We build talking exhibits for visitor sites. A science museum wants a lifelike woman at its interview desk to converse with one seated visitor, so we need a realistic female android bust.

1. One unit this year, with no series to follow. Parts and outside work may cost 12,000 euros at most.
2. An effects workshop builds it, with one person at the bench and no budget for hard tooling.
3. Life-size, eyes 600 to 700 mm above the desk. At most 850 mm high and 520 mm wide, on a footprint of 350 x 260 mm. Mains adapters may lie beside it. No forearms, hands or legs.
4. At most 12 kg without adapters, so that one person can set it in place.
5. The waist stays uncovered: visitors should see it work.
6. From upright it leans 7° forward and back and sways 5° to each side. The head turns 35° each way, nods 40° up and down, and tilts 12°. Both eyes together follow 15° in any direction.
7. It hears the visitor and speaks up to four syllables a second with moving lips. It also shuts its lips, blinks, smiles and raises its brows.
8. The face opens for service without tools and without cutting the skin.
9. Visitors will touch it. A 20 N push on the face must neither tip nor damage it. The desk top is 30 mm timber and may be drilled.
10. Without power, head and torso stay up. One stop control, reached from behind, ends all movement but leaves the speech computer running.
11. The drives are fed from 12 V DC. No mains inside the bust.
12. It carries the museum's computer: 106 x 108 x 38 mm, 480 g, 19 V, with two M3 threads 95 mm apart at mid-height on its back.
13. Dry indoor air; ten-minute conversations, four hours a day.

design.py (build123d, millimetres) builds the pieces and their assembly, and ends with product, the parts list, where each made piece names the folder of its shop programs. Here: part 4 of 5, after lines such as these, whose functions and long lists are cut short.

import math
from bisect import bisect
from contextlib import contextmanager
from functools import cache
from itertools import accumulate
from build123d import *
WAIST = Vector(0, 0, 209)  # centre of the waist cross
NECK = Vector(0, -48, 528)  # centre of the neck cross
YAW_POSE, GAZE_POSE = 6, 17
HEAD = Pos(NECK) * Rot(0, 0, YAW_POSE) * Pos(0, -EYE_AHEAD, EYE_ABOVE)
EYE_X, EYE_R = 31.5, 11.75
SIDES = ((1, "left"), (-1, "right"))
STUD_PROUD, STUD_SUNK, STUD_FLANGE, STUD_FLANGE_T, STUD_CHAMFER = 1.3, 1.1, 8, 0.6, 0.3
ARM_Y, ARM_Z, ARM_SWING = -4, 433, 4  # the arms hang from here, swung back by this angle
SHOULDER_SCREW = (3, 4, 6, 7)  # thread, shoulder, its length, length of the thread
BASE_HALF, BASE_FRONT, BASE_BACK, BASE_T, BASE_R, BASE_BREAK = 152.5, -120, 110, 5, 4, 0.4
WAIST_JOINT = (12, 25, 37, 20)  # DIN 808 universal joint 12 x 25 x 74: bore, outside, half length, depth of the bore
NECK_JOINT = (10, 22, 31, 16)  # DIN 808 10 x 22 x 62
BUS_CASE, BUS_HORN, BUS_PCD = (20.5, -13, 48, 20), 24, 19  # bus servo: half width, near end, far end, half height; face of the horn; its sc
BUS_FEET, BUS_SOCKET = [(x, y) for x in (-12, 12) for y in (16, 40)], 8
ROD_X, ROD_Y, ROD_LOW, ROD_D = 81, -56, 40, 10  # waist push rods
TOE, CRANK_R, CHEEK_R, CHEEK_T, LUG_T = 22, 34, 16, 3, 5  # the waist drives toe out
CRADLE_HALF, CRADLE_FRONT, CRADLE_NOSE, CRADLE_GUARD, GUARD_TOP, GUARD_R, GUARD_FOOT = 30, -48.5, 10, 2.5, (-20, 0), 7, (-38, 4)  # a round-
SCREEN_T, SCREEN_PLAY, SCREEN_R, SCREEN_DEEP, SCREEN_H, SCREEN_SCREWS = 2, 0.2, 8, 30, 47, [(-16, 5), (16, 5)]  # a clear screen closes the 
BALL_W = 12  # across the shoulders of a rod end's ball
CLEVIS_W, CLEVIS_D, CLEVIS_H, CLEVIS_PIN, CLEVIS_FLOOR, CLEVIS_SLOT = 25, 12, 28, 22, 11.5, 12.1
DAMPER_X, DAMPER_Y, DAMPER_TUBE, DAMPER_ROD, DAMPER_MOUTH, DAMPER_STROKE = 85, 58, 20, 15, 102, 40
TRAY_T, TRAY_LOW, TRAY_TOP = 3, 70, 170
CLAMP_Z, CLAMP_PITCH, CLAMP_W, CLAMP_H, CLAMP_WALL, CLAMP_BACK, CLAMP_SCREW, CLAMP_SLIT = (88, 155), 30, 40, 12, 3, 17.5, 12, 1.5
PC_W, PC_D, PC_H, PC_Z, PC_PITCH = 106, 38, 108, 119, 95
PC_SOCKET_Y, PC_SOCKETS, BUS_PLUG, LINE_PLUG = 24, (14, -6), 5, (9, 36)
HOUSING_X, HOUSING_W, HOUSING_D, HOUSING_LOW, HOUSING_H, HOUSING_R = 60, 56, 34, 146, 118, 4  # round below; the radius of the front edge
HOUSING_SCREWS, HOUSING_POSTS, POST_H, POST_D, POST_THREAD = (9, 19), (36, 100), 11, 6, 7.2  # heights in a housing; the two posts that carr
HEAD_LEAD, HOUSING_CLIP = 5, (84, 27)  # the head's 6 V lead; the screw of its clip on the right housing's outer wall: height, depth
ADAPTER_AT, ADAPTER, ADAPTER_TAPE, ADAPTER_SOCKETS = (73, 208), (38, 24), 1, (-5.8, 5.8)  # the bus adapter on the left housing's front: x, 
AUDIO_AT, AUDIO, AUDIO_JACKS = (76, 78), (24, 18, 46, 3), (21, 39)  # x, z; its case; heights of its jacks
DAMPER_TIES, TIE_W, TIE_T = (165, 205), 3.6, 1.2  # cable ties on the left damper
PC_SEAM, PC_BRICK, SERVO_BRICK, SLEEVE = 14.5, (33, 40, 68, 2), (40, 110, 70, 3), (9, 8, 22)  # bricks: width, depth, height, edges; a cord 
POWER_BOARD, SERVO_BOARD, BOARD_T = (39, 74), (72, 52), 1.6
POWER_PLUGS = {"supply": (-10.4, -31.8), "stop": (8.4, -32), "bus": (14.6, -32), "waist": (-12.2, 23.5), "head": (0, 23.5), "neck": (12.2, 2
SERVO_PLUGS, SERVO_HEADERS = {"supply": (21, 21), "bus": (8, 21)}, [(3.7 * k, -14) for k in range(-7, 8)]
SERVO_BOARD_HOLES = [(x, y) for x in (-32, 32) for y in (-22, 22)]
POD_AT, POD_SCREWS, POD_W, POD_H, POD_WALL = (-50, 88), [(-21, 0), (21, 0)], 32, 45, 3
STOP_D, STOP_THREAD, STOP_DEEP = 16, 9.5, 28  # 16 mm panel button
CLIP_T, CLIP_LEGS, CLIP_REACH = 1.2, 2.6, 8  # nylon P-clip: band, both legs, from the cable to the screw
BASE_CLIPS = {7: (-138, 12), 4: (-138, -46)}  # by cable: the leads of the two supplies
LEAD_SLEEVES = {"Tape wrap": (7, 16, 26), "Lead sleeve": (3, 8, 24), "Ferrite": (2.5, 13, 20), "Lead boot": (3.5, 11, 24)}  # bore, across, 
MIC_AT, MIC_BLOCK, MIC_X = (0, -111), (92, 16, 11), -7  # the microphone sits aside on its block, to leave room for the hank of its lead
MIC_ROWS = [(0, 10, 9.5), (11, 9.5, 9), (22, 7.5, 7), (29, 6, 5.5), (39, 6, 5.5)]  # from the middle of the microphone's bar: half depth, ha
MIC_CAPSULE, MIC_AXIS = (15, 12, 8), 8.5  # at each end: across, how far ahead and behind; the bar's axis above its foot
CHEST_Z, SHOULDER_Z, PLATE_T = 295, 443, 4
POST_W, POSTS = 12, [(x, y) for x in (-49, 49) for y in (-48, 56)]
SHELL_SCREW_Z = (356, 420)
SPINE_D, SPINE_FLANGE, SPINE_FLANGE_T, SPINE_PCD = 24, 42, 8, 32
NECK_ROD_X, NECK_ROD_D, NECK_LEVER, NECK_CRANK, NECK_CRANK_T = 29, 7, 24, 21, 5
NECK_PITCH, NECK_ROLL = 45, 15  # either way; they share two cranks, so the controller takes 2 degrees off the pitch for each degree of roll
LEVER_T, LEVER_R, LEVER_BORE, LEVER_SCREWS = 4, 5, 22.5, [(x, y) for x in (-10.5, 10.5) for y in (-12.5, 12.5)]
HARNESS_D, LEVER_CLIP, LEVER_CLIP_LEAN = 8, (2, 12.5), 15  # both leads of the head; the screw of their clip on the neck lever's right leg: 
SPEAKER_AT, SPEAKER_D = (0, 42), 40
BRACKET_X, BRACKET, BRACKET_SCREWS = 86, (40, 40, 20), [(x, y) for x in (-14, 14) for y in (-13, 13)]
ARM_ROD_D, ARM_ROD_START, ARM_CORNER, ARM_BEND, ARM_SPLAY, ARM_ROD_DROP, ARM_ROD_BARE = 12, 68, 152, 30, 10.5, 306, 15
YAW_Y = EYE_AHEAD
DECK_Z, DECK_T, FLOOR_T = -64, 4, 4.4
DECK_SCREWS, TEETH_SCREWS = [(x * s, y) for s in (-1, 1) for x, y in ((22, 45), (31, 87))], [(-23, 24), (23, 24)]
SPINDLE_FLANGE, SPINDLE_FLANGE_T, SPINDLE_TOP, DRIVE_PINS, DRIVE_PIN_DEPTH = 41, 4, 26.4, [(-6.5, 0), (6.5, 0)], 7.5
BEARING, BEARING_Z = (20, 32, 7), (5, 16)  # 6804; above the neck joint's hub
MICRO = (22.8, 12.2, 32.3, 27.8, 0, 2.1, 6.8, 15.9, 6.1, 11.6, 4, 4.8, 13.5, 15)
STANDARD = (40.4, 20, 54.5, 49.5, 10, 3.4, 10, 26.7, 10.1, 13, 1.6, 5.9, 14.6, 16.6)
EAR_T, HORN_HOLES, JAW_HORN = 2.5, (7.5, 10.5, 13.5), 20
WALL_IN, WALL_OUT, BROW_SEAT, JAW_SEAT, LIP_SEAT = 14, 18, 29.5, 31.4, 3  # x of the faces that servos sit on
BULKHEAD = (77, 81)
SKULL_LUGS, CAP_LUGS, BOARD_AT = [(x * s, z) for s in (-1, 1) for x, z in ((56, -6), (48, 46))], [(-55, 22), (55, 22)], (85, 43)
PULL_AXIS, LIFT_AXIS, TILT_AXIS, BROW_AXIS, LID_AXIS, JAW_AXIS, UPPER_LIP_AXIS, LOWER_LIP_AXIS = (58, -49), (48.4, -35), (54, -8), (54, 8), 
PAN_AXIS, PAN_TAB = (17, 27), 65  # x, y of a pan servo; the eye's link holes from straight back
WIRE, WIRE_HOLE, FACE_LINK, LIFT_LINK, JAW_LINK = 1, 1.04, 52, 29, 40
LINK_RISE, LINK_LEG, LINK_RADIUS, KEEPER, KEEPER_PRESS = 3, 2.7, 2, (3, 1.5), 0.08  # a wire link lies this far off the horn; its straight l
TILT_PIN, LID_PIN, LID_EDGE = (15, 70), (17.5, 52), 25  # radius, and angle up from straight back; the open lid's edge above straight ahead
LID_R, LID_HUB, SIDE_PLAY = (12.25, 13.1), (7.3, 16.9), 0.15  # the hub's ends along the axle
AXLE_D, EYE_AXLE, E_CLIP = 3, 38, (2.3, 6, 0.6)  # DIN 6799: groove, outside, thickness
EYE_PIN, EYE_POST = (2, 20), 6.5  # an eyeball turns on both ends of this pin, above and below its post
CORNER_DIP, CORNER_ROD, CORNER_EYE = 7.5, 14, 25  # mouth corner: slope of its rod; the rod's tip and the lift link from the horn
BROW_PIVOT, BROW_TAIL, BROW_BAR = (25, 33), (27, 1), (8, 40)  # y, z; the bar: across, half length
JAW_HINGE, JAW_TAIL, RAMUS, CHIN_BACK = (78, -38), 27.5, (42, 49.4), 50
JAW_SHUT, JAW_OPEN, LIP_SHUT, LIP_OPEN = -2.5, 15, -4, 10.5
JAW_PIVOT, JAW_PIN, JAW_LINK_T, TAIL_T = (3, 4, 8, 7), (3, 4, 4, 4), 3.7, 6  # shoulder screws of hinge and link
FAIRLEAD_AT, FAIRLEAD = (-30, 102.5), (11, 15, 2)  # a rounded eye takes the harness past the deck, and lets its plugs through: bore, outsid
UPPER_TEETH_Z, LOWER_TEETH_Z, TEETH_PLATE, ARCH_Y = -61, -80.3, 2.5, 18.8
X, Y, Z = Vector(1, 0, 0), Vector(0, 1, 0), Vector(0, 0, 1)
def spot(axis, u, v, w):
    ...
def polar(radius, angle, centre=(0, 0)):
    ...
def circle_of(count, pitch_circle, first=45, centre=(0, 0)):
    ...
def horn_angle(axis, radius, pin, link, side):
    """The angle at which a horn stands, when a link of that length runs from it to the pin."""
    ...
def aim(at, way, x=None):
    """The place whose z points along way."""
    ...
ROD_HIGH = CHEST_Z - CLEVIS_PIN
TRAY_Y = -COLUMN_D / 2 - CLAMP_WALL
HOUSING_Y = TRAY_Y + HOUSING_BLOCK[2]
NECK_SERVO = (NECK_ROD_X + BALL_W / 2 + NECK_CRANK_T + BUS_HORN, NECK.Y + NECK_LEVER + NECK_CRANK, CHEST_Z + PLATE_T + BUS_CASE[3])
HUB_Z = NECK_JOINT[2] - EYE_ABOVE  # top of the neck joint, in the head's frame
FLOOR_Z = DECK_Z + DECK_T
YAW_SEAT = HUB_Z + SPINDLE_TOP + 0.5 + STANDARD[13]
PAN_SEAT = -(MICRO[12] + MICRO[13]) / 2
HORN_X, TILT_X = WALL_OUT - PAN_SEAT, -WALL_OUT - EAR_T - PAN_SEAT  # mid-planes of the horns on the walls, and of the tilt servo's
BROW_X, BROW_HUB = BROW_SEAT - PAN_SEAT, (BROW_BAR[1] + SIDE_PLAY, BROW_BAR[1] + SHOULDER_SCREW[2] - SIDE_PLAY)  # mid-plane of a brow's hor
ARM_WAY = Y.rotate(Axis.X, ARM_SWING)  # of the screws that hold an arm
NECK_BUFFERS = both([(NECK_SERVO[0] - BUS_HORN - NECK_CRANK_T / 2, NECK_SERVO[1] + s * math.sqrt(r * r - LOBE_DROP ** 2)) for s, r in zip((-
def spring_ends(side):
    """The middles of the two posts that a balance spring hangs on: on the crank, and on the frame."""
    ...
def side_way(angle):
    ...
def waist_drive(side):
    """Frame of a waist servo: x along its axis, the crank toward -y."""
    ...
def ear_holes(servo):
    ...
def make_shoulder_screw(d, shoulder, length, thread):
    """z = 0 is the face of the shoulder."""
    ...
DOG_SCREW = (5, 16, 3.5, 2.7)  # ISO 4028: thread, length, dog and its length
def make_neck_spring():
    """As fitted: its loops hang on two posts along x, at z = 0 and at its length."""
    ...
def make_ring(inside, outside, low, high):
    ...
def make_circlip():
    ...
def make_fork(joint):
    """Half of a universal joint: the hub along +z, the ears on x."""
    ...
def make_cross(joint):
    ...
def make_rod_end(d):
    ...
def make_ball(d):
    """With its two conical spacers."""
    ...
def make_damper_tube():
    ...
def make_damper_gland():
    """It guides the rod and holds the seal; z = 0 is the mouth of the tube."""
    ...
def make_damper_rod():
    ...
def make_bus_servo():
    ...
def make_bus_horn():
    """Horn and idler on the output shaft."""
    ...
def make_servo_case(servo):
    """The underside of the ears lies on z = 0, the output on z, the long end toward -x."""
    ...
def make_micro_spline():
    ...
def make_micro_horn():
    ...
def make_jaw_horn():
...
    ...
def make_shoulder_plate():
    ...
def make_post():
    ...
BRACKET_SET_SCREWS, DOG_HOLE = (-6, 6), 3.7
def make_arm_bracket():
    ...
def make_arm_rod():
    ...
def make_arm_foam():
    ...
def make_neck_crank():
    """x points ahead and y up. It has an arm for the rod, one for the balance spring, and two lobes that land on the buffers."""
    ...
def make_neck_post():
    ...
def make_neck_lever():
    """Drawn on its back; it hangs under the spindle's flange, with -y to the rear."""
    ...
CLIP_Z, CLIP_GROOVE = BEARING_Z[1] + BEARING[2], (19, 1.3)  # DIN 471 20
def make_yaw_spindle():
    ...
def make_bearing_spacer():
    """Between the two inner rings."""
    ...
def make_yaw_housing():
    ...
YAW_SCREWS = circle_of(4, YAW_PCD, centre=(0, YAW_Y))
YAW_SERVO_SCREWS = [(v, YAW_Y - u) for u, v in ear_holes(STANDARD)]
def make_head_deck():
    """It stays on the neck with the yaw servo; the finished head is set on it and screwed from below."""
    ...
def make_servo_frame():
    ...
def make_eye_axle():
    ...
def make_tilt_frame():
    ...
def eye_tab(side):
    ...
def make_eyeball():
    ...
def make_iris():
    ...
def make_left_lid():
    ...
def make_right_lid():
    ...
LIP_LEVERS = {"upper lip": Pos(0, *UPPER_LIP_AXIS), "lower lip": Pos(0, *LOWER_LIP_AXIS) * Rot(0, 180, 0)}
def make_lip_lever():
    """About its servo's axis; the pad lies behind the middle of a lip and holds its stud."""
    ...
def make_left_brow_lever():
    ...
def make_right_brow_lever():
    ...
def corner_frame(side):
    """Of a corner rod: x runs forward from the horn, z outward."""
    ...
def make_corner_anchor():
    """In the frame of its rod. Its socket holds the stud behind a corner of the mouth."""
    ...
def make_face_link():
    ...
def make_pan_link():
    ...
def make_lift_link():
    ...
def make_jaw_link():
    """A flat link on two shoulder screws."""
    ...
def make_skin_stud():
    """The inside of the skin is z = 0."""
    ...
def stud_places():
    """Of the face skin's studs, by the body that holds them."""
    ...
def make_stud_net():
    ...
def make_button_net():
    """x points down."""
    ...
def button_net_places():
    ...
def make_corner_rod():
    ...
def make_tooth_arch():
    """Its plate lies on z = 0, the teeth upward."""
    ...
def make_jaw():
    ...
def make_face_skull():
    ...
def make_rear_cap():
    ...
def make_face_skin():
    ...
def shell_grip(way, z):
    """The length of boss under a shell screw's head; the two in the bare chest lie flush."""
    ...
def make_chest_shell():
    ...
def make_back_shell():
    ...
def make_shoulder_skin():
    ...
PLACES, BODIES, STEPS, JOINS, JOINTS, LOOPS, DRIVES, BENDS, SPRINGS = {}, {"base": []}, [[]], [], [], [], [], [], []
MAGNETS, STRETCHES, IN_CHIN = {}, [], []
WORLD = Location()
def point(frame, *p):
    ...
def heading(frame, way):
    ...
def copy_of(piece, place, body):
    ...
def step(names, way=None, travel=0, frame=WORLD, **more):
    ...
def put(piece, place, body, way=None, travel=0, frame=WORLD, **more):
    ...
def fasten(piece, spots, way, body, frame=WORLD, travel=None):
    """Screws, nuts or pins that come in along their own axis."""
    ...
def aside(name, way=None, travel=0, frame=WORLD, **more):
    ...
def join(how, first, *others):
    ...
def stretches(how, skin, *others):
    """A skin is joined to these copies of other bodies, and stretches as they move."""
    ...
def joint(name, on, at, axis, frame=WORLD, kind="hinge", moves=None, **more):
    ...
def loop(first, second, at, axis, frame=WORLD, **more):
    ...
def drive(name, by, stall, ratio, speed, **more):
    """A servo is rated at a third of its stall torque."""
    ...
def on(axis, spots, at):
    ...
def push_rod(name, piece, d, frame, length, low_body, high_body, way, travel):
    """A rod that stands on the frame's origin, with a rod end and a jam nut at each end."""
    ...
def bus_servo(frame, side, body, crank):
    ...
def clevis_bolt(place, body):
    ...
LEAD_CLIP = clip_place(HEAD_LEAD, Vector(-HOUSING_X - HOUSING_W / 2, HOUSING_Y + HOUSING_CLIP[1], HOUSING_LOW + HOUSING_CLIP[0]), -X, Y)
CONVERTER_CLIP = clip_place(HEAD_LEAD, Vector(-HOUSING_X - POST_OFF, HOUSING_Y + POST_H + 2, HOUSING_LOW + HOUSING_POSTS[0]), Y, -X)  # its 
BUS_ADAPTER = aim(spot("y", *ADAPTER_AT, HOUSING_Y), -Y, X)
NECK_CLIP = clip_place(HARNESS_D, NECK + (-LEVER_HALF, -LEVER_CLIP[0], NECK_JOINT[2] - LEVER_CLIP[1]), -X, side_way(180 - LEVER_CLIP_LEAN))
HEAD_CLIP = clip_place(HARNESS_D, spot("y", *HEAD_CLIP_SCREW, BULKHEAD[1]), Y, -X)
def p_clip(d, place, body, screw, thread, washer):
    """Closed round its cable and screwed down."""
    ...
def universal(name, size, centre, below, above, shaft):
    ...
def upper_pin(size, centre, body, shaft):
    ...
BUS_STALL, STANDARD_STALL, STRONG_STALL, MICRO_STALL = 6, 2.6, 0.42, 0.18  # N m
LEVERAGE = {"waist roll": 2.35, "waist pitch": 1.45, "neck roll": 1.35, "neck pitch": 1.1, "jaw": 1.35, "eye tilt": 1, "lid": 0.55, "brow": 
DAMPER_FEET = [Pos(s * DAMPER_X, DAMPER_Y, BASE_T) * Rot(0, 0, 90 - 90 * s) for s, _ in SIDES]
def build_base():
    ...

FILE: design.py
def build_torso():
    top = CHEST_Z + PLATE_T
    rod_tops = [Pos(s * ROD_X, ROD_Y, CHEST_Z) * Rot(0, 0, s * TOE + 90 + 90 * s) * Rot(180, 0, 0) for s, _ in SIDES]
    damper_tops = [Pos(0, 0, CHEST_Z - BASE_T) * foot * Rot(180, 0, 0) for foot in DAMPER_FEET]
    with aside("torso frame", Z, 40):
        plate = put("Chest plate", Pos(0, 0, CHEST_Z), "torso")
        join("snap", plate, put("Grommet", Pos(*CHEST_CABLE_HOLE, CHEST_Z), "torso", Z, 10))
        spine = put("Spine", aim((0, 0, CHEST_Z), -Z, X), "torso", -Z, 10)
        fasten("Cap screw M4x12", on("z", circle_of(4, SPINE_PCD), top), Z, "torso")
        step([copy_of("Clevis", place, "torso") for place in rod_tops + damper_tops], -Z, 10)
        fasten("Cap screw M5x12", on("z", CHEST_CLEVISES, top), Z, "torso")
        join("glue", plate, put("Speaker", Pos(*SPEAKER_AT, top), "torso", Z, 10))
        join("glue", plate, *(buffers := [copy_of("Neck buffer", aim(at, -Z), "torso") for at in on("z", NECK_BUFFERS, top)]))
        step(buffers, Z, 10)
        for s, side in SIDES:
            frame, crank = Pos(s * NECK_SERVO[0], *NECK_SERVO[1:]), f"{side} neck crank"
            with aside(f"{side} neck drive", Z, 30):
                bus_servo(frame, s, "torso", crank)
                put("Neck crank", aim((NECK_CRANK_T / 2 - s * (BUS_HORN + NECK_CRANK_T / 2), 0, 0), -X, -Y), crank, X * -s, 10, frame)
                fasten("Button screw M3x8", on("x", circle_of(4, BUS_PCD), -s * (BUS_HORN + NECK_CRANK_T)), X * -s, crank, frame)
            joint(crank, "torso", (0, 0, 0), X, frame)
        fasten("Button screw M3x10", on("z", neck_feet(), CHEST_Z), -Z, "torso")
        step([copy_of("Post", Pos(x, y, top), "torso") for x, y in POSTS], Z, 10)
        fasten("Cap screw M5x16", on("z", POSTS, CHEST_Z), -Z, "torso")
        # Two springs draw the cranks to their middle with 1.7 N m a radian of pitch, against 1.35 from the head's weight: without power the head stays up
        for s, side in SIDES:
            (low, high), crank = spring_ends(s), f"{side} neck crank"
            spring = put("Neck spring", aim(low, high - low, (high - low).cross(X).cross(high - low)), "torso", X * -s, 15)
            fasten("Spring post", [(s * (NECK_ROD_X + BALL_W / 2), low.Y, low.Z)], X * -s, crank, travel=12)
            fasten("Spring post", [(s * (POSTS[-1][0] - POST_W / 2), high.Y, high.Z)], X * -s, "torso", travel=16)
            SPRINGS.append({"copy": spring, "from": [crank, point(WORLD, low)], "to": ["torso", point(WORLD, high)]})
        with aside("shoulders", Z, 10):
            shoulders = put("Shoulder plate", Pos(0, 0, SHOULDER_Z), "torso")
            join("snap", shoulders, put("Grommet", Pos(*SHOULDER_CABLE_HOLE, SHOULDER_Z), "torso", Z, 10))
            post = put("Neck post", Pos(0, NECK.Y, SHOULDER_Z + PLATE_T), "torso", Z, 10)
            fasten("Cap screw M4x12", on("z", [(x, NECK.Y) for x, _ in NECK_POST_SCREWS], SHOULDER_Z), -Z, "torso")
            step([copy_of("Arm bracket", Pos(s * BRACKET_X, ARM_Y, ARM_Z), "torso") for s, _ in SIDES], -Z, 10)
            fasten("Cap screw M4x12", on("z", bracket_screws(), SHOULDER_Z + PLATE_T), Z, "torso")
        fasten("Cap screw M5x16", on("z", POSTS, SHOULDER_Z + PLATE_T), Z, "torso")
    upper_pin(WAIST_JOINT, WAIST, "torso", spine)
    for (s, side), rod_top, damper_foot, damper_top in zip(SIDES, rod_tops, DAMPER_FEET, damper_tops):
        foot, crank = waist_drive(s) * Pos(0, -CRANK_R, 0), f"{side} waist crank"
        push_rod(f"{side} waist rod", "Waist rod", 5, foot, ROD_HIGH - ROD_LOW, crank, "torso", -Y, 25)
        fasten("Cap screw M5x30", [(s * (BALL_W / 2 + LUG_T), 0, 0)], X * s, crank, foot)
        fasten("Lock nut M5", [(-s * (BALL_W / 2 + LUG_T), 0, 0)], X * -s, crank, foot, 9)  # only snug on the nylon: the bolt is a pin in double shear
        clevis_bolt(rod_top, "torso")
        # The screen comes last, since the rod's bolt goes in from the side
        put("Crank screen", aim((0, CRADLE_FRONT - SCREEN_T, BASE_T - ROD_LOW), Y, -X), "base", -Y, 35, waist_drive(s))
        fasten("Tapping screw 2.9x9.5", on("y", [(x, BASE_T - ROD_LOW + z) for x, z in SCREEN_SCREWS], CRADLE_FRONT - SCREEN_T), -Y, "base", waist_drive(s))
        low, high = (Vector(s * DAMPER_X, DAMPER_Y, z) for z in (BASE_T + CLEVIS_PIN, ROD_HIGH))
        # Set 1.7 short, the two dampers balance the upright torso; they centre it with 27 N m a radian of pitch and 58 of roll, against 12 from its weight
        step([copy_of("Damper rod", Pos(low), f"{side} damper rod"), copy_of("Damper ball", Pos(low), "base"), copy_of("Damper tube", Pos(high), f"{side} damper"),
              copy_of("Damper gland", Pos(low.X, low.Y, DAMPER_MOUTH), f"{side} damper"), copy_of("Damper ball", Pos(high), "torso")], Y, 25)
        clevis_bolt(damper_foot, "base")
        clevis_bolt(damper_top, "torso")
        joint(f"{side} damper rod", "base", low, Z, kind="ball")
        joint(f"{side} damper", f"{side} damper rod", low + Z * 100, Z, kind="slide", range=[-DAMPER_STROKE / 2, DAMPER_STROKE / 2])
        loop(f"{side} damper", "torso", high, Z, type="ball")
    join("tie", "Damper tube-1", *(put("Cable tie", Pos(DAMPER_X, DAMPER_Y, z), "left damper", in_place="tied") for z in DAMPER_TIES))

    # Neck: cross, spindle with its bearings, and the two rods
    universal("Neck", NECK_JOINT, NECK, "torso", "neck", post)
    hub, housing = Pos(NECK + Z * NECK_JOINT[2]), HEAD * Pos(0, YAW_Y, HUB_Z)
    with aside("yaw bearing", Z, 45):
        spindle = put("Yaw spindle", hub, "neck")
        join("press", spindle, *fasten("Dowel 3x10", on("z", DRIVE_PINS, SPINDLE_TOP - DRIVE_PIN_DEPTH), Z, "neck", hub))
        put("Neck lever", aim((0, 0, 0), -Z, X), "neck", -Z, 20, hub)
        fasten("Button screw M3x8", on("z", LEVER_SCREWS, -LEVER_T), -Z, "neck", hub)
        # Each bearing is pressed on by its inner ring, with a sleeve; the housing slides over the outer rings
        for z in BEARING_Z:
            rings = [copy_of("Bearing outer ring", housing * Pos(0, 0, z), "head"), copy_of("Bearing inner ring", hub * Pos(0, 0, z), "neck")]
            step(rings, Z, 28)
            join("press", spindle, rings[1])
            if z == BEARING_Z[0]:
                put("Bearing spacer", Pos(0, 0, z + BEARING[2]), "neck", Z, 28, hub)
                put("Yaw housing", housing, "head", Z, 28)
        put("Circlip", Pos(0, 0, CLIP_Z + 0.05), "neck", Z, 8, hub)
    upper_pin(NECK_JOINT, NECK, "neck", spindle)
    p_clip(HARNESS_D, NECK_CLIP, "neck", "Button screw M3x8", 3, 0.5)
    for s, side in SIDES:
        foot, crank, length = Pos(s * NECK_ROD_X, NECK.Y + NECK_LEVER, NECK_SERVO[2]), f"{side} neck crank", NECK.Z - NECK_SERVO[2]
        push_rod(f"{side} neck rod", "Neck rod", 4, foot, length, crank, "neck", Z, 260)
        for body, z, head, nut in ((crank, 0, NECK_CRANK_T, 0), ("neck", length, 0, LEVER_T)):
            fasten("Button screw M4x22", [(s * (BALL_W / 2 + head), 0, z)], X * s, body, foot)
            fasten("Lock nut M4", [(-s * (BALL_W / 2 + nut), 0, z)], X * -s, body, foot, 7)
    put("Computer supply", Pos(-170, -58, 0), "base", -X, 20)
    put("Servo supply", Pos(-173.5, 27, 0), "base", -X, 20)
    joint("neck roll", "torso", NECK, Y, moves="neck cross", range=[-NECK_ROLL, NECK_ROLL])
    joint("neck pitch", "neck cross", NECK, X, moves="neck", range=[-NECK_PITCH, NECK_PITCH])
    joint("neck yaw", "neck", NECK + Z * 45, Z, moves="head", range=[-41 - YAW_POSE, 41 - YAW_POSE])
    # Both servos act in either axis, as in the waist; their own angle limits keep the cranks off the buffers, whatever pose is commanded
    drive("neck roll", ["Bus servo-3", "Bus servo horn-3"], 2 * BUS_STALL, LEVERAGE["neck roll"], 147, **{"with": "neck pitch"})
    drive("neck pitch", ["Bus servo-4", "Bus servo horn-4"], 2 * BUS_STALL, LEVERAGE["neck pitch"], 105, **{"with": "neck roll"})


def build_arms():
    for s, side in SIDES:
        frame = Pos(0, ARM_Y, ARM_Z) * Rot(ARM_SWING, 0, 0) * Rot(0, 0, 90 - 90 * s)
        with aside(f"{side} arm", X * s, 45):
            join("overmould", put("Arm rod", frame, "torso"), put("Arm foam", frame, "torso", Y, 60))
        top = ARM_WAY * (ARM_ROD_D / 2 + DOG_SCREW[1] - DOG_SCREW[3])
        fasten("Dog screw", [top + (s * BRACKET_X + x, ARM_Y, ARM_Z) for x in BRACKET_SET_SCREWS], ARM_WAY, "torso", travel=20)


def dress_torso():
    for way, piece in ((-1, "Chest shell"), (1, "Back shell")):
        put(piece, WORLD, "torso", Y * way, 110)
        post = max(y * way for _, y in POSTS) + POST_W / 2
        for z in SHELL_SCREW_Z:
            fasten(f"Button screw M3x{shell_grip(way, z) + 7}", on("y", [(POSTS[0][0], z), (POSTS[-1][0], z)], way * (post + shell_grip(way, z))), Y * way, "torso", travel=45)
    with aside("shoulder skin", Z, 420):
        step(nets := [copy_of("Button net", place, "head") for place in button_net_places()])
        skin = put("Shoulder skin", WORLD, "torso", in_place="poured")
    stretches("overmould", skin, *nets)
    JOINS.extend([skin, under, "rests"] for under in ("Chest shell-1", "Back shell-1"))
    # Pulled on over the bare head and buttoned to its collar, the neck stretches with the head; it is drawn at rest
    stretches("snap", skin, "Servo frame-1")
    join("snap", "Servo frame-1", *nets)


def magnets(holder, body):
    """Glued into the holder's sockets."""
    MAGNETS[body] = [put("Magnet", Pos(0, 0, STUD_PROUD), body, -Z, 6, HEAD * place) for place in stud_places()[body]]
    join("glue", holder, *MAGNETS[body])


def micro_servo(carrier, body, seat, out, long_end, horn, way=None, lever=None, behind=False, kind="Micro"):
    """A micro servo with its ears at seat, on a wall or behind it, its output along out and its horn along horn; a lever may sit on the horn. Gives case and output."""
    case, arm_place, side = HEAD * aim(seat, out, -long_end), aim(seat, out, horn), -1 if behind else 1
    pair = [copy_of(f"{kind} servo", case, carrier), copy_of(f"{kind} servo output", case, body)]
    step(pair, *(way or (out * side, 20)), HEAD)
    fasten("Tapping screw 2x8", on("z", ear_holes(MICRO), 0 if behind else EAR_T), Z * side, carrier, case)
    # The horn is pushed onto a spline, whose teeth are not drawn
    join("press", pair[1], put("Micro horn", arm_place, body, frame=HEAD, **in_head_by(out * 3, Z * 90)) if behind else put("Micro horn", arm_place, body, out, 5, HEAD))
    if lever:
        magnets(put(*lever, body, out, 4, HEAD), body)
    fasten("Pan screw M2x8" if lever else "Pan screw M2x5", [(0, 0, MICRO[13] + (2.4 if lever else 0))], Z, body, case)
    return pair


def in_head_by(*moves):
    return {"path": [heading(HEAD, move) for move in moves]}


def keeper(link, body, at, out, way):
    """Brought in from that way with tweezers, and pushed onto a link's leg behind the horn or lever."""
    under = (MICRO[13] - MICRO[12]) / 2 + 0.1
    join("press", link, put("Link keeper", aim(at - out * under, -out), body, frame=HEAD, **in_head_by(out * -2.2, way * 110)))


def wire_link(piece, name, horn_body, driven, start, end, out, way_in=(), keepers=(Z, Z)):
    link = put(piece, aim(start, out, end - start), name, frame=HEAD, **in_head_by(out * 3.8, *(way_in or [out * 60])))
    for at, way in zip((start, end), keepers):
        keeper(link, name, at, out, way)
    joint(name, horn_body, start, out, HEAD)
    loop(name, driven, end, out, HEAD)


def build_yaw_drive():
    put("Head deck", Pos(0, 0, DECK_Z), "head", Z, 15, HEAD)
    fasten("Countersunk screw M3x10", on("z", YAW_SCREWS, FLOOR_Z), Z, "head", HEAD)
    fasten("Spacer M3x12", on("z", YAW_SERVO_SCREWS, FLOOR_Z), Z, "head", HEAD)
    seat = HEAD * aim((0, YAW_Y, YAW_SEAT), -Z, -Y)
    yaw = [copy_of("Yaw servo", seat, "head"), copy_of("Yaw horn", aim(seat.position, -Z, X), "neck")]
    step(yaw, Z, 20)
    fasten("Button screw M3x18", on("z", YAW_SERVO_SCREWS, YAW_SEAT), Z, "head", HEAD)
    drive("neck yaw", yaw, STANDARD_STALL, 1, 122)


def build_eyes(frame):
    """The tilt frame with both pan servos, the lids and their axle, then each side's eye."""
    pin = polar(*TILT_PIN)
    angle = horn_angle(TILT_AXIS, HORN_HOLES[2], pin, FACE_LINK, -1)
    at = spot("x", *TILT_AXIS, -WALL_OUT - EAR_T)
    drive("eye tilt", micro_servo("head", "tilt horn", at, X, Y, side_way(angle), behind=True), MICRO_STALL, LEVERAGE["eye tilt"], 189)
    joint("tilt horn", "head", at, X, HEAD)
    tabs = {s: Vector(eye_tab(s)).rotate(Axis.Z, GAZE_POSE) for s, _ in SIDES}
    with aside("tilt frame", **in_head_by(Z * 22.5, Y * -70)):
        tilt = put("Tilt frame", WORLD, "tilt frame", frame=HEAD)
        for s, side in SIDES:
            at = Vector(s * PAN_AXIS[0], PAN_AXIS[1], PAN_SEAT)
            drive(f"{side} eye", micro_servo("tilt frame", f"{side} pan horn", at, Z, X * s, tabs[s]), MICRO_STALL, 1, 455)
            joint(f"{side} pan horn", "tilt frame", at, Z, HEAD)
    for s, side in SIDES:
        put(f"{side.title()} lid", Pos(s * EYE_X, 0, 0), f"{side} lid", Z, 40, HEAD)
    join("press", frame, *fasten("Eye axle", [(0, 0, 0)], X, "head", HEAD, 2 * EYE_AXLE))
    joint("eye tilt", "head", (0, 0, 0), X, HEAD, moves="tilt frame", range=[-20, 20])
    wire_link("Face link", "tilt link", "tilt horn", "tilt frame", spot("x", *polar(HORN_HOLES[2], angle, TILT_AXIS), TILT_X), spot("x", *pin, TILT_X), X, [Y * -80])
    for s, side in SIDES:
        out, centre = X * s, Vector(s * EYE_X, 0, 0)
        put("E-clip", aim(out * (LID_HUB[1] + SIDE_PLAY), out, Z), "head", -Z, 8, HEAD)
        joint(f"{side} lid", "head", out * (sum(LID_HUB) / 2), X, HEAD, range=[-5, 59])
        # The ball comes up under the lid looking down, and is turned level round its post
        eye = Pos(centre) * Rot(0, 0, GAZE_POSE)
        with aside(f"{side} eye", **in_head_by(Z * -6.8, Y * -30), turn={"at": point(HEAD, centre), "axis": heading(HEAD, X), "angle": 46}):
            join("glue", put("Eyeball", eye, f"{side} eye", frame=HEAD), put("Iris", WORLD, f"{side} eye", -Y, 6, HEAD * eye))
        join("press", tilt, *fasten("Dowel 2x20", [centre + Z * (EYE_PIN[1] / 2)], -Z, "tilt frame", HEAD))
        joint(f"{side} eye", "tilt frame", centre, Z, HEAD, range=[v - GAZE_POSE for v in sorted((-19 * s, 34 * s))])
        wire_link("Pan link", f"{side} pan link", f"{side} pan horn", f"{side} eye", Vector(s * PAN_AXIS[0], PAN_AXIS[1], 0) + tabs[s], centre + tabs[s], Z, [Y * 9, out * 60], (out, Y))
        pin, at = polar(*LID_PIN), spot("x", *LID_AXIS, s * WALL_OUT)
        angle = horn_angle(LID_AXIS, HORN_HOLES[2], pin, FACE_LINK, -1)
        drive(f"{side} lid", micro_servo("head", f"{side} lid horn", at, out, Y, side_way(angle)), MICRO_STALL, LEVERAGE["lid"], 500)
        joint(f"{side} lid horn", "head", at, X, HEAD)
        wire_link("Face link", f"{side} lid link", f"{side} lid horn", f"{side} lid", spot("x", *polar(HORN_HOLES[2], angle, LID_AXIS), s * HORN_X), spot("x", *pin, s * HORN_X), out)


def build_cheek(s, side):
    """A corner of the mouth. One servo pulls the corner's rod back; the other lifts it by a link that stands square to it."""
    out, place = X * s, corner_frame(s)
    at, start, along = spot("x", *PULL_AXIS, s * WALL_OUT), place.position, side_way(180 + CORNER_DIP)
    drive(f"{side} corner pull", micro_servo("head", f"{side} corner pull", at, out, -Y, -Z), MICRO_STALL, 1, 300)
    joint(f"{side} corner pull", "head", at, X, HEAD, range=[-8, 28])
    end, at = start + along * CORNER_EYE, spot("x", *LIFT_AXIS, s * WALL_OUT)
    angle = horn_angle(LIFT_AXIS, HORN_HOLES[2], (end.Y, end.Z), LIFT_LINK, -1)
    drive(f"{side} corner lift", micro_servo("head", f"{side} corner lift", at, out, Y, side_way(angle), kind="Mouth"), STRONG_STALL, 1, 300)
    joint(f"{side} corner lift", "head", at, -X, HEAD, range=[-12, 20])
    with aside(f"{side} corner", out, 3.8, HEAD):
        rod = put("Corner rod", place, f"{side} corner", frame=HEAD)
        anchor = put("Corner anchor", place, f"{side} corner", along, 12, HEAD)
        join("glue", rod, anchor)
        magnets(anchor, f"{side} corner")
    keeper(rod, f"{side} corner", start, out, -Z)
    joint(f"{side} corner", f"{side} corner pull", start, X, HEAD)
    wire_link("Lift link", f"{side} lift link", f"{side} corner lift", f"{side} corner", spot("x", *polar(HORN_HOLES[2], angle, LIFT_AXIS), s * HORN_X), end, out, keepers=(-Y, -Z))


def build_brow(s, side):
    out, brow, at = X * s, f"{side} brow", spot("x", *BROW_AXIS, s * BROW_SEAT)
    angle = horn_angle(BROW_AXIS, HORN_HOLES[0], BROW_TAIL, LIFT_LINK, 1)
    drive(brow, micro_servo("head", f"{brow} horn", at, out, Y, side_way(angle), kind="Brow"), MICRO_STALL, LEVERAGE["brow"], 130)
    joint(f"{brow} horn", "head", at, X, HEAD)
    with aside(brow, out, 30, HEAD):
        magnets(put(f"{side.title()} brow lever", WORLD, brow, frame=HEAD), brow)
    fasten("Brow pivot screw", on("x", [BROW_PIVOT], s * BROW_BAR[1]), out, "head", HEAD, 15)
    joint(brow, "head", spot("x", *BROW_PIVOT, s * sum(BROW_HUB) / 2), -X, HEAD, range=[-4.5, 12])
    wire_link("Lift link", f"{brow} link", f"{brow} horn", brow, *on("x", [polar(HORN_HOLES[0], angle, BROW_AXIS), BROW_TAIL], s * BROW_X), out, keepers=(side_way(245), side_way(220)))


def build_jaw():
    """With the lower lip's servo and the lower teeth. The skin slides over the chin: its studs lie under the jaw, 35 from the lip's."""
    tail, face = (JAW_HINGE[0] + JAW_TAIL, JAW_HINGE[1]), RAMUS[0] + TAIL_T
    with aside("jaw", -Y, 110, HEAD):
        jaw = put("Jaw", WORLD, "jaw", frame=HEAD)
        magnets(jaw, "jaw")
        join("press", jaw, *fasten("Insert M3x6", on("x", [tail], face), X, "jaw", HEAD))
        at = spot("x", *LOWER_LIP_AXIS, LIP_SEAT)
        drive("lower lip", micro_servo("jaw", "lower lip", at, -X, Y, -Y, (Z, 20), ("Lip lever", LIP_LEVERS["lower lip"]), kind="Mouth"), STRONG_STALL, 1, 300)
        joint("lower lip", "jaw", at, X, HEAD, range=[LIP_SHUT, LIP_OPEN])
        put("Tooth arch", Pos(0, 0, LOWER_TEETH_Z), "jaw", Z, 8, HEAD)
        fasten("Tapping screw 2.9x9.5", on("z", TEETH_SCREWS, LOWER_TEETH_Z + TEETH_PLATE), Z, "jaw", HEAD)
    for s, _ in SIDES:
        fasten("Jaw pivot screw", on("x", [JAW_HINGE], s * (RAMUS[0] - 0.3)), X * s, "head", HEAD, 17)
    joint("jaw", "head", spot("x", *JAW_HINGE, 0), X, HEAD, range=[JAW_SHUT, JAW_OPEN])
    at = spot("x", *JAW_AXIS, JAW_SEAT)
    angle, seat = horn_angle(JAW_AXIS, JAW_HORN, tail, JAW_LINK, -1), HEAD * aim(at, X, Y)
    pair = [copy_of("Jaw servo", seat, "head"), copy_of("Jaw horn", HEAD * aim(at, X, side_way(angle)), "jaw horn")]
    step(pair, X, 32, HEAD)
    fasten("Tapping screw 2.9x9.5", on("z", ear_holes(STANDARD), EAR_T), Z, "head", seat)
    drive("jaw", pair, STANDARD_STALL, LEVERAGE["jaw"], 250)
    joint("jaw horn", "head", at, X, HEAD)
    start, end = on("x", [polar(JAW_HORN, angle, JAW_AXIS), tail], face)
    put("Jaw link", aim(start + X * SIDE_PLAY, X, end - start), "jaw link", X, 10, HEAD)
    for body, pin in (("jaw horn", start), ("jaw", end)):
        fasten("Jaw link screw", [pin], X, body, HEAD, 12)
    joint("jaw link", "jaw horn", start + X * 2, X, HEAD)
    loop("jaw link", "jaw", end + X * 2, X, HEAD)


def build_head():
    """Built and trimmed on the bench. With the neck skin unbuttoned, four screws from below and the board's plugs free it from the neck."""
    with aside("head", Z, 100):
        frame = put("Servo frame", WORLD, "head", frame=HEAD)
        # The inserts are heat-set
        for s, _ in SIDES:
            join("press", frame, *fasten("Insert M3x6", [spot("x", *JAW_HINGE, s * (RAMUS[0] - 0.3)), spot("x", *BROW_PIVOT, s * BROW_BAR[1])], X * s, "head", HEAD))
        join("press", frame, *fasten("Insert M3x4", on("y", CAP_LUGS, BULKHEAD[1]), Y, "head", HEAD))
        join("press", frame, *fasten("Insert M3x4", on("z", DECK_SCREWS, FLOOR_Z), -Z, "head", HEAD))
        p_clip(HARNESS_D, HEAD * HEAD_CLIP, "head", "Tapping screw 2.9x9.5", 3, 0.5)
        at = spot("x", *UPPER_LIP_AXIS, -LIP_SEAT)
        drive("upper lip", micro_servo("head", "upper lip", at, X, Y, -Y, lever=("Lip lever", LIP_LEVERS["upper lip"]), kind="Mouth"), STRONG_STALL, 1, 300)
        joint("upper lip", "head", at, X, HEAD, range=[-LIP_OPEN, -LIP_SHUT])
        put("Tooth arch", aim((0, 0, UPPER_TEETH_Z), -Z, -X), "head", -Z, 8, HEAD)
        fasten("Tapping screw 2.9x9.5", on("z", TEETH_SCREWS, UPPER_TEETH_Z - TEETH_PLATE), -Z, "head", HEAD)
        build_eyes(frame)
        for s, side in SIDES:
            build_cheek(s, side)
            build_brow(s, side)
        build_jaw()
        board = HEAD * aim((0, *BOARD_AT), Y, -X)
        put("Servo board", WORLD, "head", Z, 10, board)
        fasten("Tapping screw 2x8", on("z", SERVO_BOARD_HOLES, BOARD_T), Z, "head", board)
    step([copy_of("Button screw M3x8", HEAD * aim(at, -Z), "head") for at in on("z", DECK_SCREWS, DECK_Z)], **in_head_by(Z * -60, Y * -150))

def dress_head():
    with aside("skull", -Y, 130, HEAD):
        magnets(put("Face skull", WORLD, "head", frame=HEAD), "head")
    fasten("Tapping screw 2.9x13", on("y", SKULL_LUGS, BULKHEAD[1]), Y, "head", HEAD)
    # The studs find their magnets by themselves. For service the face is peeled off them, and hangs by the seam at its throat
    with aside("face", -Y, 130, HEAD):
        seats = [("head" if body == "jaw" else body, HEAD * place, magnet) for body, places in stud_places().items() for place, magnet in zip(places, MAGNETS[body])]
        studs = [copy_of("Skin stud", place, body) for body, place, _ in seats]
        step(studs)
        nets = [put("Stud net", Pos(0, 0, -STUD_SUNK), body, Z, 5, place) for body, place, _ in seats]
        skin = put("Face skin", WORLD, "head", frame=HEAD, in_place="poured")
    for (_, _, magnet), name, net in zip(seats, studs, nets):
        if magnet in MAGNETS["jaw"]:
            IN_CHIN.extend([name, net])
            STRETCHES.append([magnet, name, "magnet"])
        else:
            join("magnet", magnet, name)
    for name in (*studs, *nets):
        if name in BODIES["head"]:
            join("overmould", name, skin)
        else:
            stretches("overmould", skin, name)
    BENDS.append([skin, "Jaw-1"])  # the open jaw stretches the cheeks
    stretches("glue", "Shoulder skin-1", skin)  # seamed with the skins' own silicone
    cap = put("Rear cap", WORLD, "head", Y, 80, HEAD)
    fasten("Button screw M3x8", on("y", CAP_LUGS, BULKHEAD[1] + 4), Y, "head", HEAD, 60)
    # Brows and lashes are punched into the silicone hair by hair, and are drawn as solid strips
    for _, side in SIDES:
        join("sew", skin, *(put(f"{side.title()} {hairs}", WORLD, "head", -Y, 10, HEAD) for hairs in ("brow", "lashes")))
    hair = [copy_of(piece, HEAD, "head") for piece in ("Wig", "Wig fall")]
    step(hair, Z, 500)
    join("glue", hair[0], cap)  # wig tape, which peels off to reach the cap's screws
    # The hair is limp and slides over the shoulders, and the neck stretches with the head; both are drawn at rest
    BENDS.extend([[hair[1], "Shoulder skin-1"], *(["Shoulder skin-1", name] for name in ("Servo frame-1", skin, "Yaw housing-1"))])


def copies(piece, shape):
    return [place * shape for place in PLACES[piece]]


# ---- Wiring
CABLES = []
BLACK, RED, IVORY, GREY = "black rubber", "#8e1418 rubber", "#cfc3ad rubber", "#8d8078 rubber"
FLESH, FLESH_TINT, HAIR = "#e2a37e rubber", "#e2a37e plastic", "#2a1816 fabric"


def cable(d, finish, **ways):
    """Its points by body, from one end to the other; those in the head are in the head's frame."""
    frames = {"head": HEAD, "jaw": HEAD, "tilt_frame": HEAD}
    CABLES.append({"d": d, "finish": finish, "through": [[body.replace("_", " "), point(frames.get(body, WORLD), p)] for body, points in ways.items() for p in points]})


def power_plug(name, out=0):
    u, v = POWER_PLUGS[name]
    return HOUSING_X - u, HOUSING_Y + POST_H + BOARD_T + 9 + out, HOUSING_LOW + sum(HOUSING_POSTS) / 2 + v


def board_plug(u, v, out=0):
    return -u, BOARD_AT[0] + BOARD_T + 8 + out, BOARD_AT[1] + v


def bus_socket(frame, out=0):
    return tuple((frame * Pos(0, BUS_CASE[2] + BUS_PLUG + out, 0)).position)


def adapter_plug(k, out=0):
    return point(BUS_ADAPTER * ADAPTER_PLUGS[k], 0, BUS_PLUG + out, 0)


def clipped(d):
    """From a supply through its clip on the base."""
    x, y = BASE_CLIPS[d]
    return [(u, y, BASE_T + CLIP_T + d / 2) for u in (-BASE_HALF - 1, x - 5, x + 5)]


def in_clip(place, d, runs, off=0):
    """Points along the line through a P-clip, so far off its middle."""
    return [point(place, off, y, CLIP_T + d / 2) for y in runs]


def sleeved(piece, start, way, out):
    """Puts a sleeve on a lead, and gives the lead's points along its bore."""
    place = aim(start, Vector(way))
    put(piece, place, "base", out, 20)
    return [point(place, 0, 0, LEAD_SLEEVES[piece][2] * k / 4) for k in range(5)]


def build_cables():
    side_y, half = TRAY_Y - TRAY_T - PC_SOCKET_Y, PC_W / 2 + 25
    upper, lower = (PC_Z + z for z in PC_SOCKETS)
    # Mains, the operator's screen, line in and line out
    cable(8, GREY, base=[(-173.5, 82, 22), (-169, 114, 14), (-120, 135, 5), (-30, 128, 4), (58, 141, 4), (148, 221, 4), (223, 274, 4), (300, 318, 4)])
    cable(6, BLACK, base=[(-178, -38, 14), (-183, -33.5, 13), (-194, -32.5, 9), (-201, -20, 5), (-203, 65, 3), (-188, 130, 3), (-60, 185, 3), (22, 264, 3), (65, 296, 3), (165, 305, 3), (290, 296, 3)])
    cable(6, BLACK, base=[(half, side_y, lower), (100, side_y, lower - 1), (132, -38, 104), (170, -42, 84), (209, -46, 58), (247, -50, 33), (290, -52, 13), (334, -57, 3), (380, -64, 3)])
    cable(3.5, BLACK, base=[(80, -22, 124), (83, -22, 134), (95, -19, 124), (112, 10, 65), (128, 42, 29), (148, 66, 8), (158, 90, 7), (160, 118, 2), (175, 145, 2), (200, 152, 3.5), (212, 154, LINE_PLUG[0] / 2)])
    put("Line plug", aim((212, 154, LINE_PLUG[0] / 2), Vector(12, 1, 0)), "base", Z, 15)
    cable(2.5, BLACK, base=[(88, -20, 84), (96, -17, 77), *sleeved("Ferrite", (99, -7, 66), (1, 4, -3), X), (103, 17, 51), (97, 22, 56), (89, 22, 55), (86, 22, 47), (86, 22, 29), (92, 27, 14), (108, 42, 8), (115, 70, 7), (108, 114, 7), (120, 147, 2), (171, 163, 1.3), (243, 214, 1.3), (290, 250, 1.3)])
    # Supplies and the stop button
    cable(3.5, BLACK, base=[(-170, -86, SLEEVE[2]), (-166, -96, 21), (-154, -96, 18), (-149, -80, 13), (-150, -56, 9), *clipped(4)[1:], (-122, -40, 20), (-120, -30, 50), (-112, -28, 88), (-98, -35, lower - 3), (-half, side_y, lower)])
    cable(7, BLACK, base=[*clipped(7), (-116, 8, 24), (-108, -4, 62), (-104, -16, 103), (-114, -20, 139), *sleeved("Tape wrap", (-122, -19, 162), (-1, 4, 12), -X),
                          (-122, 4, 190), (-116, 14, 176), (-110, 16, 150), (-84, 22, 128), (-30, 40, 128), (28, 58, 148), (56, 52, 172), power_plug("supply", 10), power_plug("supply")])
    cable(3, BLACK, base=[power_plug("stop"), power_plug("stop", 14), (40, 44, 162), (10, 42, 80), (-30, 42, 24), *((POD_AT[0], POD_AT[1] + y, BASE_T + 1.5) for y in (-30, -16, -10)),
                          (*POD_AT, BASE_T + POD_H - STOP_DEEP - 6)])
    cable(5, BLACK, base=[power_plug("head"), power_plug("head", 14), (42, 52, 228), (20, 44, 208), (14, 40, 192), (14, 40, 170), (4, 42, 152), (-24, 48, 150), (-48, 42, 162), (-51, 27, 163), *in_clip(CONVERTER_CLIP, HEAD_LEAD, (-10, -5, 6))])
    cable(2, "#4f8f2f rubber", base=[power_plug("supply"), power_plug("supply", 8), (60, 39, 168), (42, 39, 150), (31, 24, 147), (28, 13, 152), (CLAMP_W / 2 + 4, CLAMP_SCREW, CLAMP_Z[1])])  # ground to the frame
    # Servo bus: a fused pair of 0.75 mm2 and the data line to each of the four large servos
    for s, _ in SIDES:
        waist, neck = waist_drive(s) * Pos(s * BUS_SOCKET, 0, 0), Pos(s * (NECK_SERVO[0] + BUS_SOCKET), *NECK_SERVO[1:])
        across = [(36, 66, 196), (10, 62, 165), (-25, 52, 112)] if s < 0 else [(58, 62, 196), (63, 56, 160), (70, 36, 146), (74, 30, 138), (77, 27, 122), (70, 32, 96)]
        cable(3.5, BLACK, base=[power_plug("waist"), power_plug("waist", 9), (60, 48, 228), *across, (s * 52, 48, 62), bus_socket(waist, 12), bus_socket(waist)])
        across = [(22, 44, 258), (-12, 30, 272), (-28, 4, 276), (-46, -18, 276)] if s < 0 else [(28, 40, 256), (24, 16, 270), (30, -10, 274), (52, -22, 272)]
        cable(3.5, RED, base=[power_plug("neck"), power_plug("neck", 12), (38, 44, 246), *across[:1]],
              torso=[*across[1:], (s * 76, -26, 280), (s * 78, -28, 302), (s * 94, -18, 316), (s * 95, 20, 320), (s * 91, 48, 321), (s * 80, 58, 320), bus_socket(neck)])
    # USB to the two adapters, microphone and loudspeaker
    cable(3.5, IVORY, base=[(half, side_y, upper), (93, side_y, upper + 3), (101, -35, 146), (96, -32, 160), (85, -30, 168), (86, -28, 181), (96, -25, 175), (95, -20, 158), (100, -18, 146), (104, -10, 156), (92, -6, 172), (76, -4, 182), point(BUS_ADAPTER, 0, -ADAPTER[1] / 2 - 1, ADAPTER_TOP + 2)])
    cable(3.5, BLACK, base=[(-half, side_y, upper), (-88, -35, upper - 3), (-86, -26, 122), (-79, -24, 127), *sleeved("Lead boot", (-79, -24, 137), (-1, 0, 4), -X),
                           (-92, -18, 168), (-98, -8, 160), (-95, -2, 136), (-86, 6, 100), (-60, 26, 74), (0, 28, 72), (55, 12, 76), (92, -2, 84), (99, -16, 94), (88, -22, 98)])
    # The microphone's lead has two cores in a screen; its spare length is tied in a hank
    hank = [(14, -84, 22), (26, -82, 23), (44, -85, 25), (56, -90, 20), (42, -87, 18), (26, -80, 25), (14, -78, 33), (-1, -78, 33), (-5, -78, 23), (10, -78, 20), (26, -78, 22), (40, -90, 13), (57, -93, 9), (49, -85, 12), (26, -76, 24), (14, -72, 29), (2, -68, 26)]
    cable(3, BLACK, base=[(MIC_X, MIC_AT[1] + MIC_ROWS[0][1], BASE_T + MIC_BLOCK[2] + MIC_AXIS), (-3, -92, 24), *hank, (6, -50, 16), (18, -22, 20), (17, -6, 46), (30, -3, 64), (56, -8, 66), (68, -19, 69), (70, -22, AUDIO_AT[1])])
    cable(3, BLACK, base=[(69, -22, 124), (66, -22, 140), (60, -18, 178), (48, -14, 200), (44, -18, 236)], torso=[(30, -40, 268), (3, -47, 287), (3, -47, 308), (8, -30, 322), (6, -8, 322), (3, 14, 313), (0, 28, 303)])
    cable(3, GREY, base=[adapter_plug(0), adapter_plug(0, 5), (106, 4, 204), (99, 15, 209), *sleeved("Lead sleeve", (105, 24, 208), (10, 7, -3), X), (130, 41, 186), (118, 40, 152), (108, 34, 124), (112, 30, 107), (127, 28, 112), (135, 30, 127), (122, 30, 134), (112, 38, 114), (120, 50, 122), (118, 66, 146),
                         (104, 84, 166), (70, 84, 184), (48, 56, 186), power_plug("bus", 14), power_plug("bus")])
    # Head harness: 6 V from the converter and the I2C line. The 6 V lead leaves its housing by the open top and is clipped to the outer wall, ahead of the damper's sweep.
    # Both pass the grommets of the plates and cross the neck on its pitch axis. A clip on the neck lever holds them right under the head's fairlead, clear of all metal.
    # Their bow in the chest gives the length that a roll takes, and their bow in the head what a turn takes; a clip there keeps the pull off the plugs.
    supply = [(-56, 24, 240), (-56, 24, 252), (-64, 21, 265), (-78, 18, 269), (-91, 18, 264), *in_clip(LEAD_CLIP, HEAD_LEAD, (-20, -5, 6)),
              (-93, 16, 204), (-96, 6, 188), (-106, -4, 186), (-116, -10, 200), (-108, -14, 215), (-92, -14, 221), (-83, -15, 236), (-78, -18, 256), (-62, -30, 268)]
    for d, finish, first, x, plug in ((HEAD_LEAD, RED, supply, -1.5, "supply"), (3, GREY, [adapter_plug(1), adapter_plug(1, 5), (113, 8, 222), (112, 12, 244), (98, 0, 258), (70, -14, 264)], 2.5, "bus")):
        (u, v), (eye_x, eye_y) = SERVO_PLUGS[plug], FAIRLEAD_AT
        cable(d, finish, base=first,
              torso=[(math.copysign(36, x), -38 + 3 * x, 270), (x, -43, 284), (x, -43, 312), (x, -26, 342), (x, 26, 362), (x, 30, 392), (x, -4, 418), (x, -6, 450), (x - 9, -24, 472), (-20, -41 - x, 493), (-26, -47 - x, 512)],
              neck=in_clip(NECK_CLIP, HARNESS_D, (-7, 6, 14), x),
              head=[*((eye_x - 0.5 * x, eye_y - 0.9 * x, z) for z in (DECK_Z - 4, FLOOR_Z + 8)), (-30 - x, 114, -30), (-34 - x, 118, -10), (-40 - x, 106, 5), (-42 - x, 92, 13), *in_clip(HEAD_CLIP, HARNESS_D, (-7, 7), x),
                    (-40 - x, 94, 58), (-34 - x, 110, 66), (-u - 5, 119, 66), board_plug(u, v, 12), board_plug(u, v)])
    for at, way, out in (((75.5, 28.5, 130), Vector(-1, 1, 5), X), ((86, 22, 38), Z, X), ((14, 40, 181), Z, Y)):
        put("Terminal plug", aim(at, way, Y.cross(way)), "base", out, 60)
    # Each small servo's own flat lead, through the bulkhead to its header
    inside, leads = WALL_OUT - MICRO[7], []
    for s, _ in SIDES:
        leads += [{"head": [(s * inside, 58, z), (s * 0.8, 62, z + 5), (s * 2, 69, -24)]} for z in (PULL_AXIS[1], LIFT_AXIS[1])]
        leads += [{"head": [(s * (BROW_SEAT - MICRO[7]), 64, BROW_AXIS[1]), (s * 7, 68, 5)]}, {"head": [(s * inside, 64, LID_AXIS[1]), (s * 0.8, 68, 18), (s * 1, 73, 9)]},
                  {"tilt_frame": [(s * 14, PAN_AXIS[1] + MICRO[1] / 2, -27)], "head": [(s * 8, 41, -23), (s * 5, 58, -21)]}]
    leads += [{"head": [(-33, 70.7, TILT_AXIS[1]), (-36, 77, -8), (-34, 86, -8)]}, {"head": [(-LIP_SEAT - MICRO[7], 27, UPPER_LIP_AXIS[1]), (-23, 28, -43), (-15, 33, -35), (-9, 42, -26), (-8, 60, -21)]},
              {"jaw": [(15, 32.4, LOWER_LIP_AXIS[1]), (11, 40, -82)], "head": [(1, 46, -68), (0, 46, -54), (0, 47, -30), (0, 58, -20)]},
              {"head": [(0, 108, YAW_SEAT + STANDARD[7]), (-2, 107, -10)]}, {"head": [(JAW_SEAT - STANDARD[7], 122, JAW_AXIS[1]), (-3, 119, 6)]}]
    for k, (lead, (u, v)) in enumerate(zip(leads, SERVO_HEADERS)):
        x, z = -1 - 2.2 * (k % 5), -13 + 5 * (k // 5)
        lead["head"] += [(x, BULKHEAD[0], z), (x, 88, z + 1)] * (lead["head"][-1][1] < BULKHEAD[0]) + [(x, 104 + k % 3 * 2, 13), (x - (u + x) * 0.7, 111, 21), board_plug(u, v, 9), board_plug(u, v)]
        for rise, core in ((1.2, "#e07a1c rubber"), (0, RED), (-1.2, "#4a2c1e rubber")):
            cable(1.2, core, **{body: [Vector(p) + Z * rise for p in points] for body, points in lead.items()})


def tapped(d, pitch, start, end):
    return {"male": False, "d": d, "pitch": pitch, "from": list(start), "to": list(end)}


def stud(d, pitch, start, end):
    return {"male": True, "d": d, "pitch": pitch, "from": [0, 0, start], "to": [0, 0, end]}


def rod_end_name(d):
    return f"rod end M{d}, male, bore {d}, with two conical spacers, {BALL_W} wide"


def pair(name, value):
    return {f"{side} {name}": value for _, side in SIDES}


def mouth(angle):
    return {"jaw": angle, "upper lip": -angle / 2, "lower lip": angle / 2}


BUS_NAME = "bus servo 12 V, 6 N m at 4.1 A, steel gears 200:1, magnetic encoder, 61 x 40 x 41"
YAW_NAME, JAW_NAME = (f"digital RC servo 6 V, 40 x 20 x 37, steel gears, 2.6 N m at 3.2 A, 0.16 s for 60 deg, limp without pulses, with aluminium {horn}" for horn in ("disc horn", "arm"))
STRONG_NAME = "high-torque micro RC servo 6 V, 23 x 12 x 27, steel gears, 0.42 N m at 1.5 A, limp without pulses"
MICRO_NAME = "micro RC servo 6 V, 23 x 12 x 27, metal gears, 0.18 N m at 0.7 A, limp without pulses"
WAIST_NAME, NECK_NAME = (f"universal joint DIN 808 {bore} x {d} x {2 * half}, plain bushes, cross-drilled" for bore, d, half, _ in (WAIST_JOINT, NECK_JOINT))
DAMPER_NAME = f"self-centring oil damper {DAMPER_TUBE}/{DAMPER_ROD}, stroke {DAMPER_STROKE}, 4 N/mm either way, 60 N at 0.1 m/s, with adjustable ball eyes"
STOP_NAME = "latching stop button for a 16 mm hole in a 3 mm panel, 30 mm mushroom head, 1 NC, 3 A"
WIG_NAME = "lace wig, long straight dark brown hair, centre parting"

if __name__ == "__main__":
    build_base()
    build_torso()
    build_yaw_drive()
    build_head()
    build_arms()
    dress_torso()
    dress_head()
    build_cables()
    assembly = Compound(children=[
        *copies("Base plate", make_base_plate()),  # Base plate
        *copies("Column foot", make_column_foot()),  # Column foot
        *copies("Column", make_column()),  # Column
        *copies("Servo cradle", make_servo_cradle()),  # Servo cradle
        *copies("Crank screen", make_crank_screen()),  # Crank screen
        *copies("Waist crank", make_waist_crank()),  # Waist crank
        *copies("Waist rod", make_waist_rod()),  # Waist rod
        *copies("Clevis", make_clevis()),  # Clevis
        *copies("Stop pod", make_stop_pod()),  # Stop pod
        *copies("Tray", make_tray()),  # Tray
        *copies("Tray clamp", make_tray_clamp()),  # Tray clamp
        *copies("Housing", make_housing()),  # Housing
        *copies("Housing block", make_housing_block()),  # Housing block
        *copies("Power board", make_power_board()),  # Power board
        *copies("Microphone block", make_microphone_block()),  # Microphone block
        *copies("Spine", make_spine()),  # Spine
        *copies("Chest plate", make_chest_plate()),  # Chest plate
        *copies("Post", make_post()),  # Post
        *copies("Shoulder plate", make_shoulder_plate()),  # Shoulder plate
        *copies("Arm bracket", make_arm_bracket()),  # Arm bracket
        *copies("Neck post", make_neck_post()),  # Neck post
        *copies("Neck crank", make_neck_crank()),  # Neck crank
        *copies("Neck rod", make_neck_rod()),  # Neck rod
        *copies("Neck lever", make_neck_lever()),  # Neck lever
        *copies("Yaw spindle", make_yaw_spindle()),  # Yaw spindle
        *copies("Yaw housing", make_yaw_housing()),  # Yaw housing
        *copies("Bearing spacer", make_bearing_spacer()),  # Bearing spacer
        *copies("Arm rod", make_arm_rod()),  # Arm rod
        *copies("Arm foam", make_arm_foam()),  # Arm foam
        *copies("Chest shell", make_chest_shell()),  # Chest shell
        *copies("Back shell", make_back_shell()),  # Back shell
        *copies("Shoulder skin", make_shoulder_skin()),  # Shoulder skin
        *copies("Head deck", make_head_deck()),  # Head deck
        *copies("Servo frame", make_servo_frame()),  # Servo frame
        *copies("Tilt frame", make_tilt_frame()),  # Tilt frame
        *copies("Eye axle", make_eye_axle()),  # Eye axle
        *copies("Eyeball", make_eyeball()),  # Eyeball
        *copies("Iris", make_iris()),  # Iris
        *copies("Left lid", make_left_lid()),  # Left lid
        *copies("Right lid", make_right_lid()),  # Right lid
        *copies("Lip lever", make_lip_lever()),  # Lip lever
        *copies("Left brow lever", make_left_brow_lever()),  # Left brow lever
        *copies("Right brow lever", make_right_brow_lever()),  # Right brow lever
        *copies("Corner anchor", make_corner_anchor()),  # Corner anchor
        *copies("Face link", make_face_link()),  # Face link
        *copies("Pan link", make_pan_link()),  # Pan link
        *copies("Lift link", make_lift_link()),  # Lift link
        *copies("Jaw link", make_jaw_link()),  # Jaw link
        *copies("Corner rod", make_corner_rod()),  # Corner rod
        *copies("Tooth arch", make_tooth_arch()),  # Tooth arch
        *copies("Jaw", make_jaw()),  # Jaw
        *copies("Servo board", make_servo_board()),  # Servo board
        *copies("Face skull", make_face_skull()),  # Face skull
        *copies("Rear cap", make_rear_cap()),  # Rear cap
        *copies("Face skin", make_face_skin()),  # Face skin
        *copies("Skin stud", make_skin_stud()),  # Skin stud
        *copies("Stud net", make_stud_net()),  # Stud net
        *copies("Button net", make_button_net()),  # Button net
        *copies("Bus servo", make_bus_servo()),  # Bus servo
        *copies("Bus servo horn", make_bus_horn()),  # Bus servo horn
        *copies("Yaw servo", make_servo_case(STANDARD)),  # Yaw servo
        *copies("Yaw horn", make_yaw_horn()),  # Yaw horn
        *copies("Jaw servo", make_servo_case(STANDARD)),  # Jaw servo
        *copies("Jaw horn", make_jaw_horn()),  # Jaw horn
        *copies("Brow servo", make_servo_case(MICRO)),  # Brow servo
        *copies("Brow servo output", make_micro_spline()),  # Brow servo output
        *copies("Mouth servo", make_servo_case(MICRO)),  # Mouth servo
        *copies("Mouth servo output", make_micro_spline()),  # Mouth servo output
        *copies("Micro servo", make_servo_case(MICRO)),  # Micro servo
        *copies("Micro servo output", make_micro_spline()),  # Micro servo output
        *copies("Micro horn", make_micro_horn()),  # Micro horn
        *copies("Link keeper", make_ring(WIRE - KEEPER_PRESS, KEEPER[0], 0, KEEPER[1])),  # Link keeper
        *copies("Waist fork", make_fork(WAIST_JOINT)),  # Waist fork
        *copies("Waist cross", make_cross(WAIST_JOINT)),  # Waist cross
        *copies("Neck fork", make_fork(NECK_JOINT)),  # Neck fork
        *copies("Neck cross", make_cross(NECK_JOINT)),  # Neck cross
        *copies("Rod end M5", make_rod_end(5)),  # Rod end M5
        *copies("Rod end ball M5", make_ball(5)),  # Rod end ball M5
        *copies("Rod end M4", make_rod_end(4)),  # Rod end M4
        *copies("Rod end ball M4", make_ball(4)),  # Rod end ball M4
        *copies("Damper tube", make_damper_tube()),  # Damper tube
        *copies("Damper gland", make_damper_gland()),  # Damper gland
        *copies("Damper rod", make_damper_rod()),  # Damper rod
        *copies("Damper ball", make_ball(5)),  # Damper ball
        *copies("Computer", make_computer()),  # Computer
        *copies("Computer supply", make_computer_supply()),  # Computer supply
        *copies("Servo supply", make_servo_supply()),  # Servo supply
        *copies("Converter", make_converter()),  # Converter
        *copies("Bus adapter", make_bus_adapter()),  # Bus adapter
        *copies("Audio adapter", make_audio_adapter()),  # Audio adapter
        *copies("USB plug", make_usb_plug()),  # USB plug
        *copies("Microphone", make_microphone()),  # Microphone
        *copies("Speaker", make_speaker()),  # Speaker
        *copies("Stop button", make_stop_button()),  # Stop button
        *copies("Stop ring", make_ring(STOP_D, 20, -POD_WALL - 4, -POD_WALL)),  # Stop ring
        *copies("Wig", make_wig()),  # Wig
        *copies("Wig fall", make_wig_fall()),  # Wig fall
        *copies("Left brow", make_brow(1)),  # Left brow
        *copies("Right brow", make_brow(-1)),  # Right brow
        *copies("Left lashes", make_lashes(1)),  # Left lashes
        *copies("Right lashes", make_lashes(-1)),  # Right lashes
        *copies("Bearing outer ring", make_ring(26, BEARING[1], 0, BEARING[2])),  # Bearing outer ring
        *copies("Bearing inner ring", make_ring(BEARING[0], 23.8, 0, BEARING[2])),  # Bearing inner ring
        *copies("Circlip", make_circlip()),  # Circlip
        *copies("Jaw pivot screw", make_shoulder_screw(*JAW_PIVOT)),  # Jaw pivot screw
        *copies("Brow pivot screw", make_shoulder_screw(*SHOULDER_SCREW)),  # Brow pivot screw
        *copies("Jaw link screw", make_shoulder_screw(*JAW_PIN)),  # Jaw link screw
        *copies("Spring post", make_shoulder_screw(*SHOULDER_SCREW)),  # Spring post
        *copies("Neck spring", make_neck_spring()),  # Neck spring
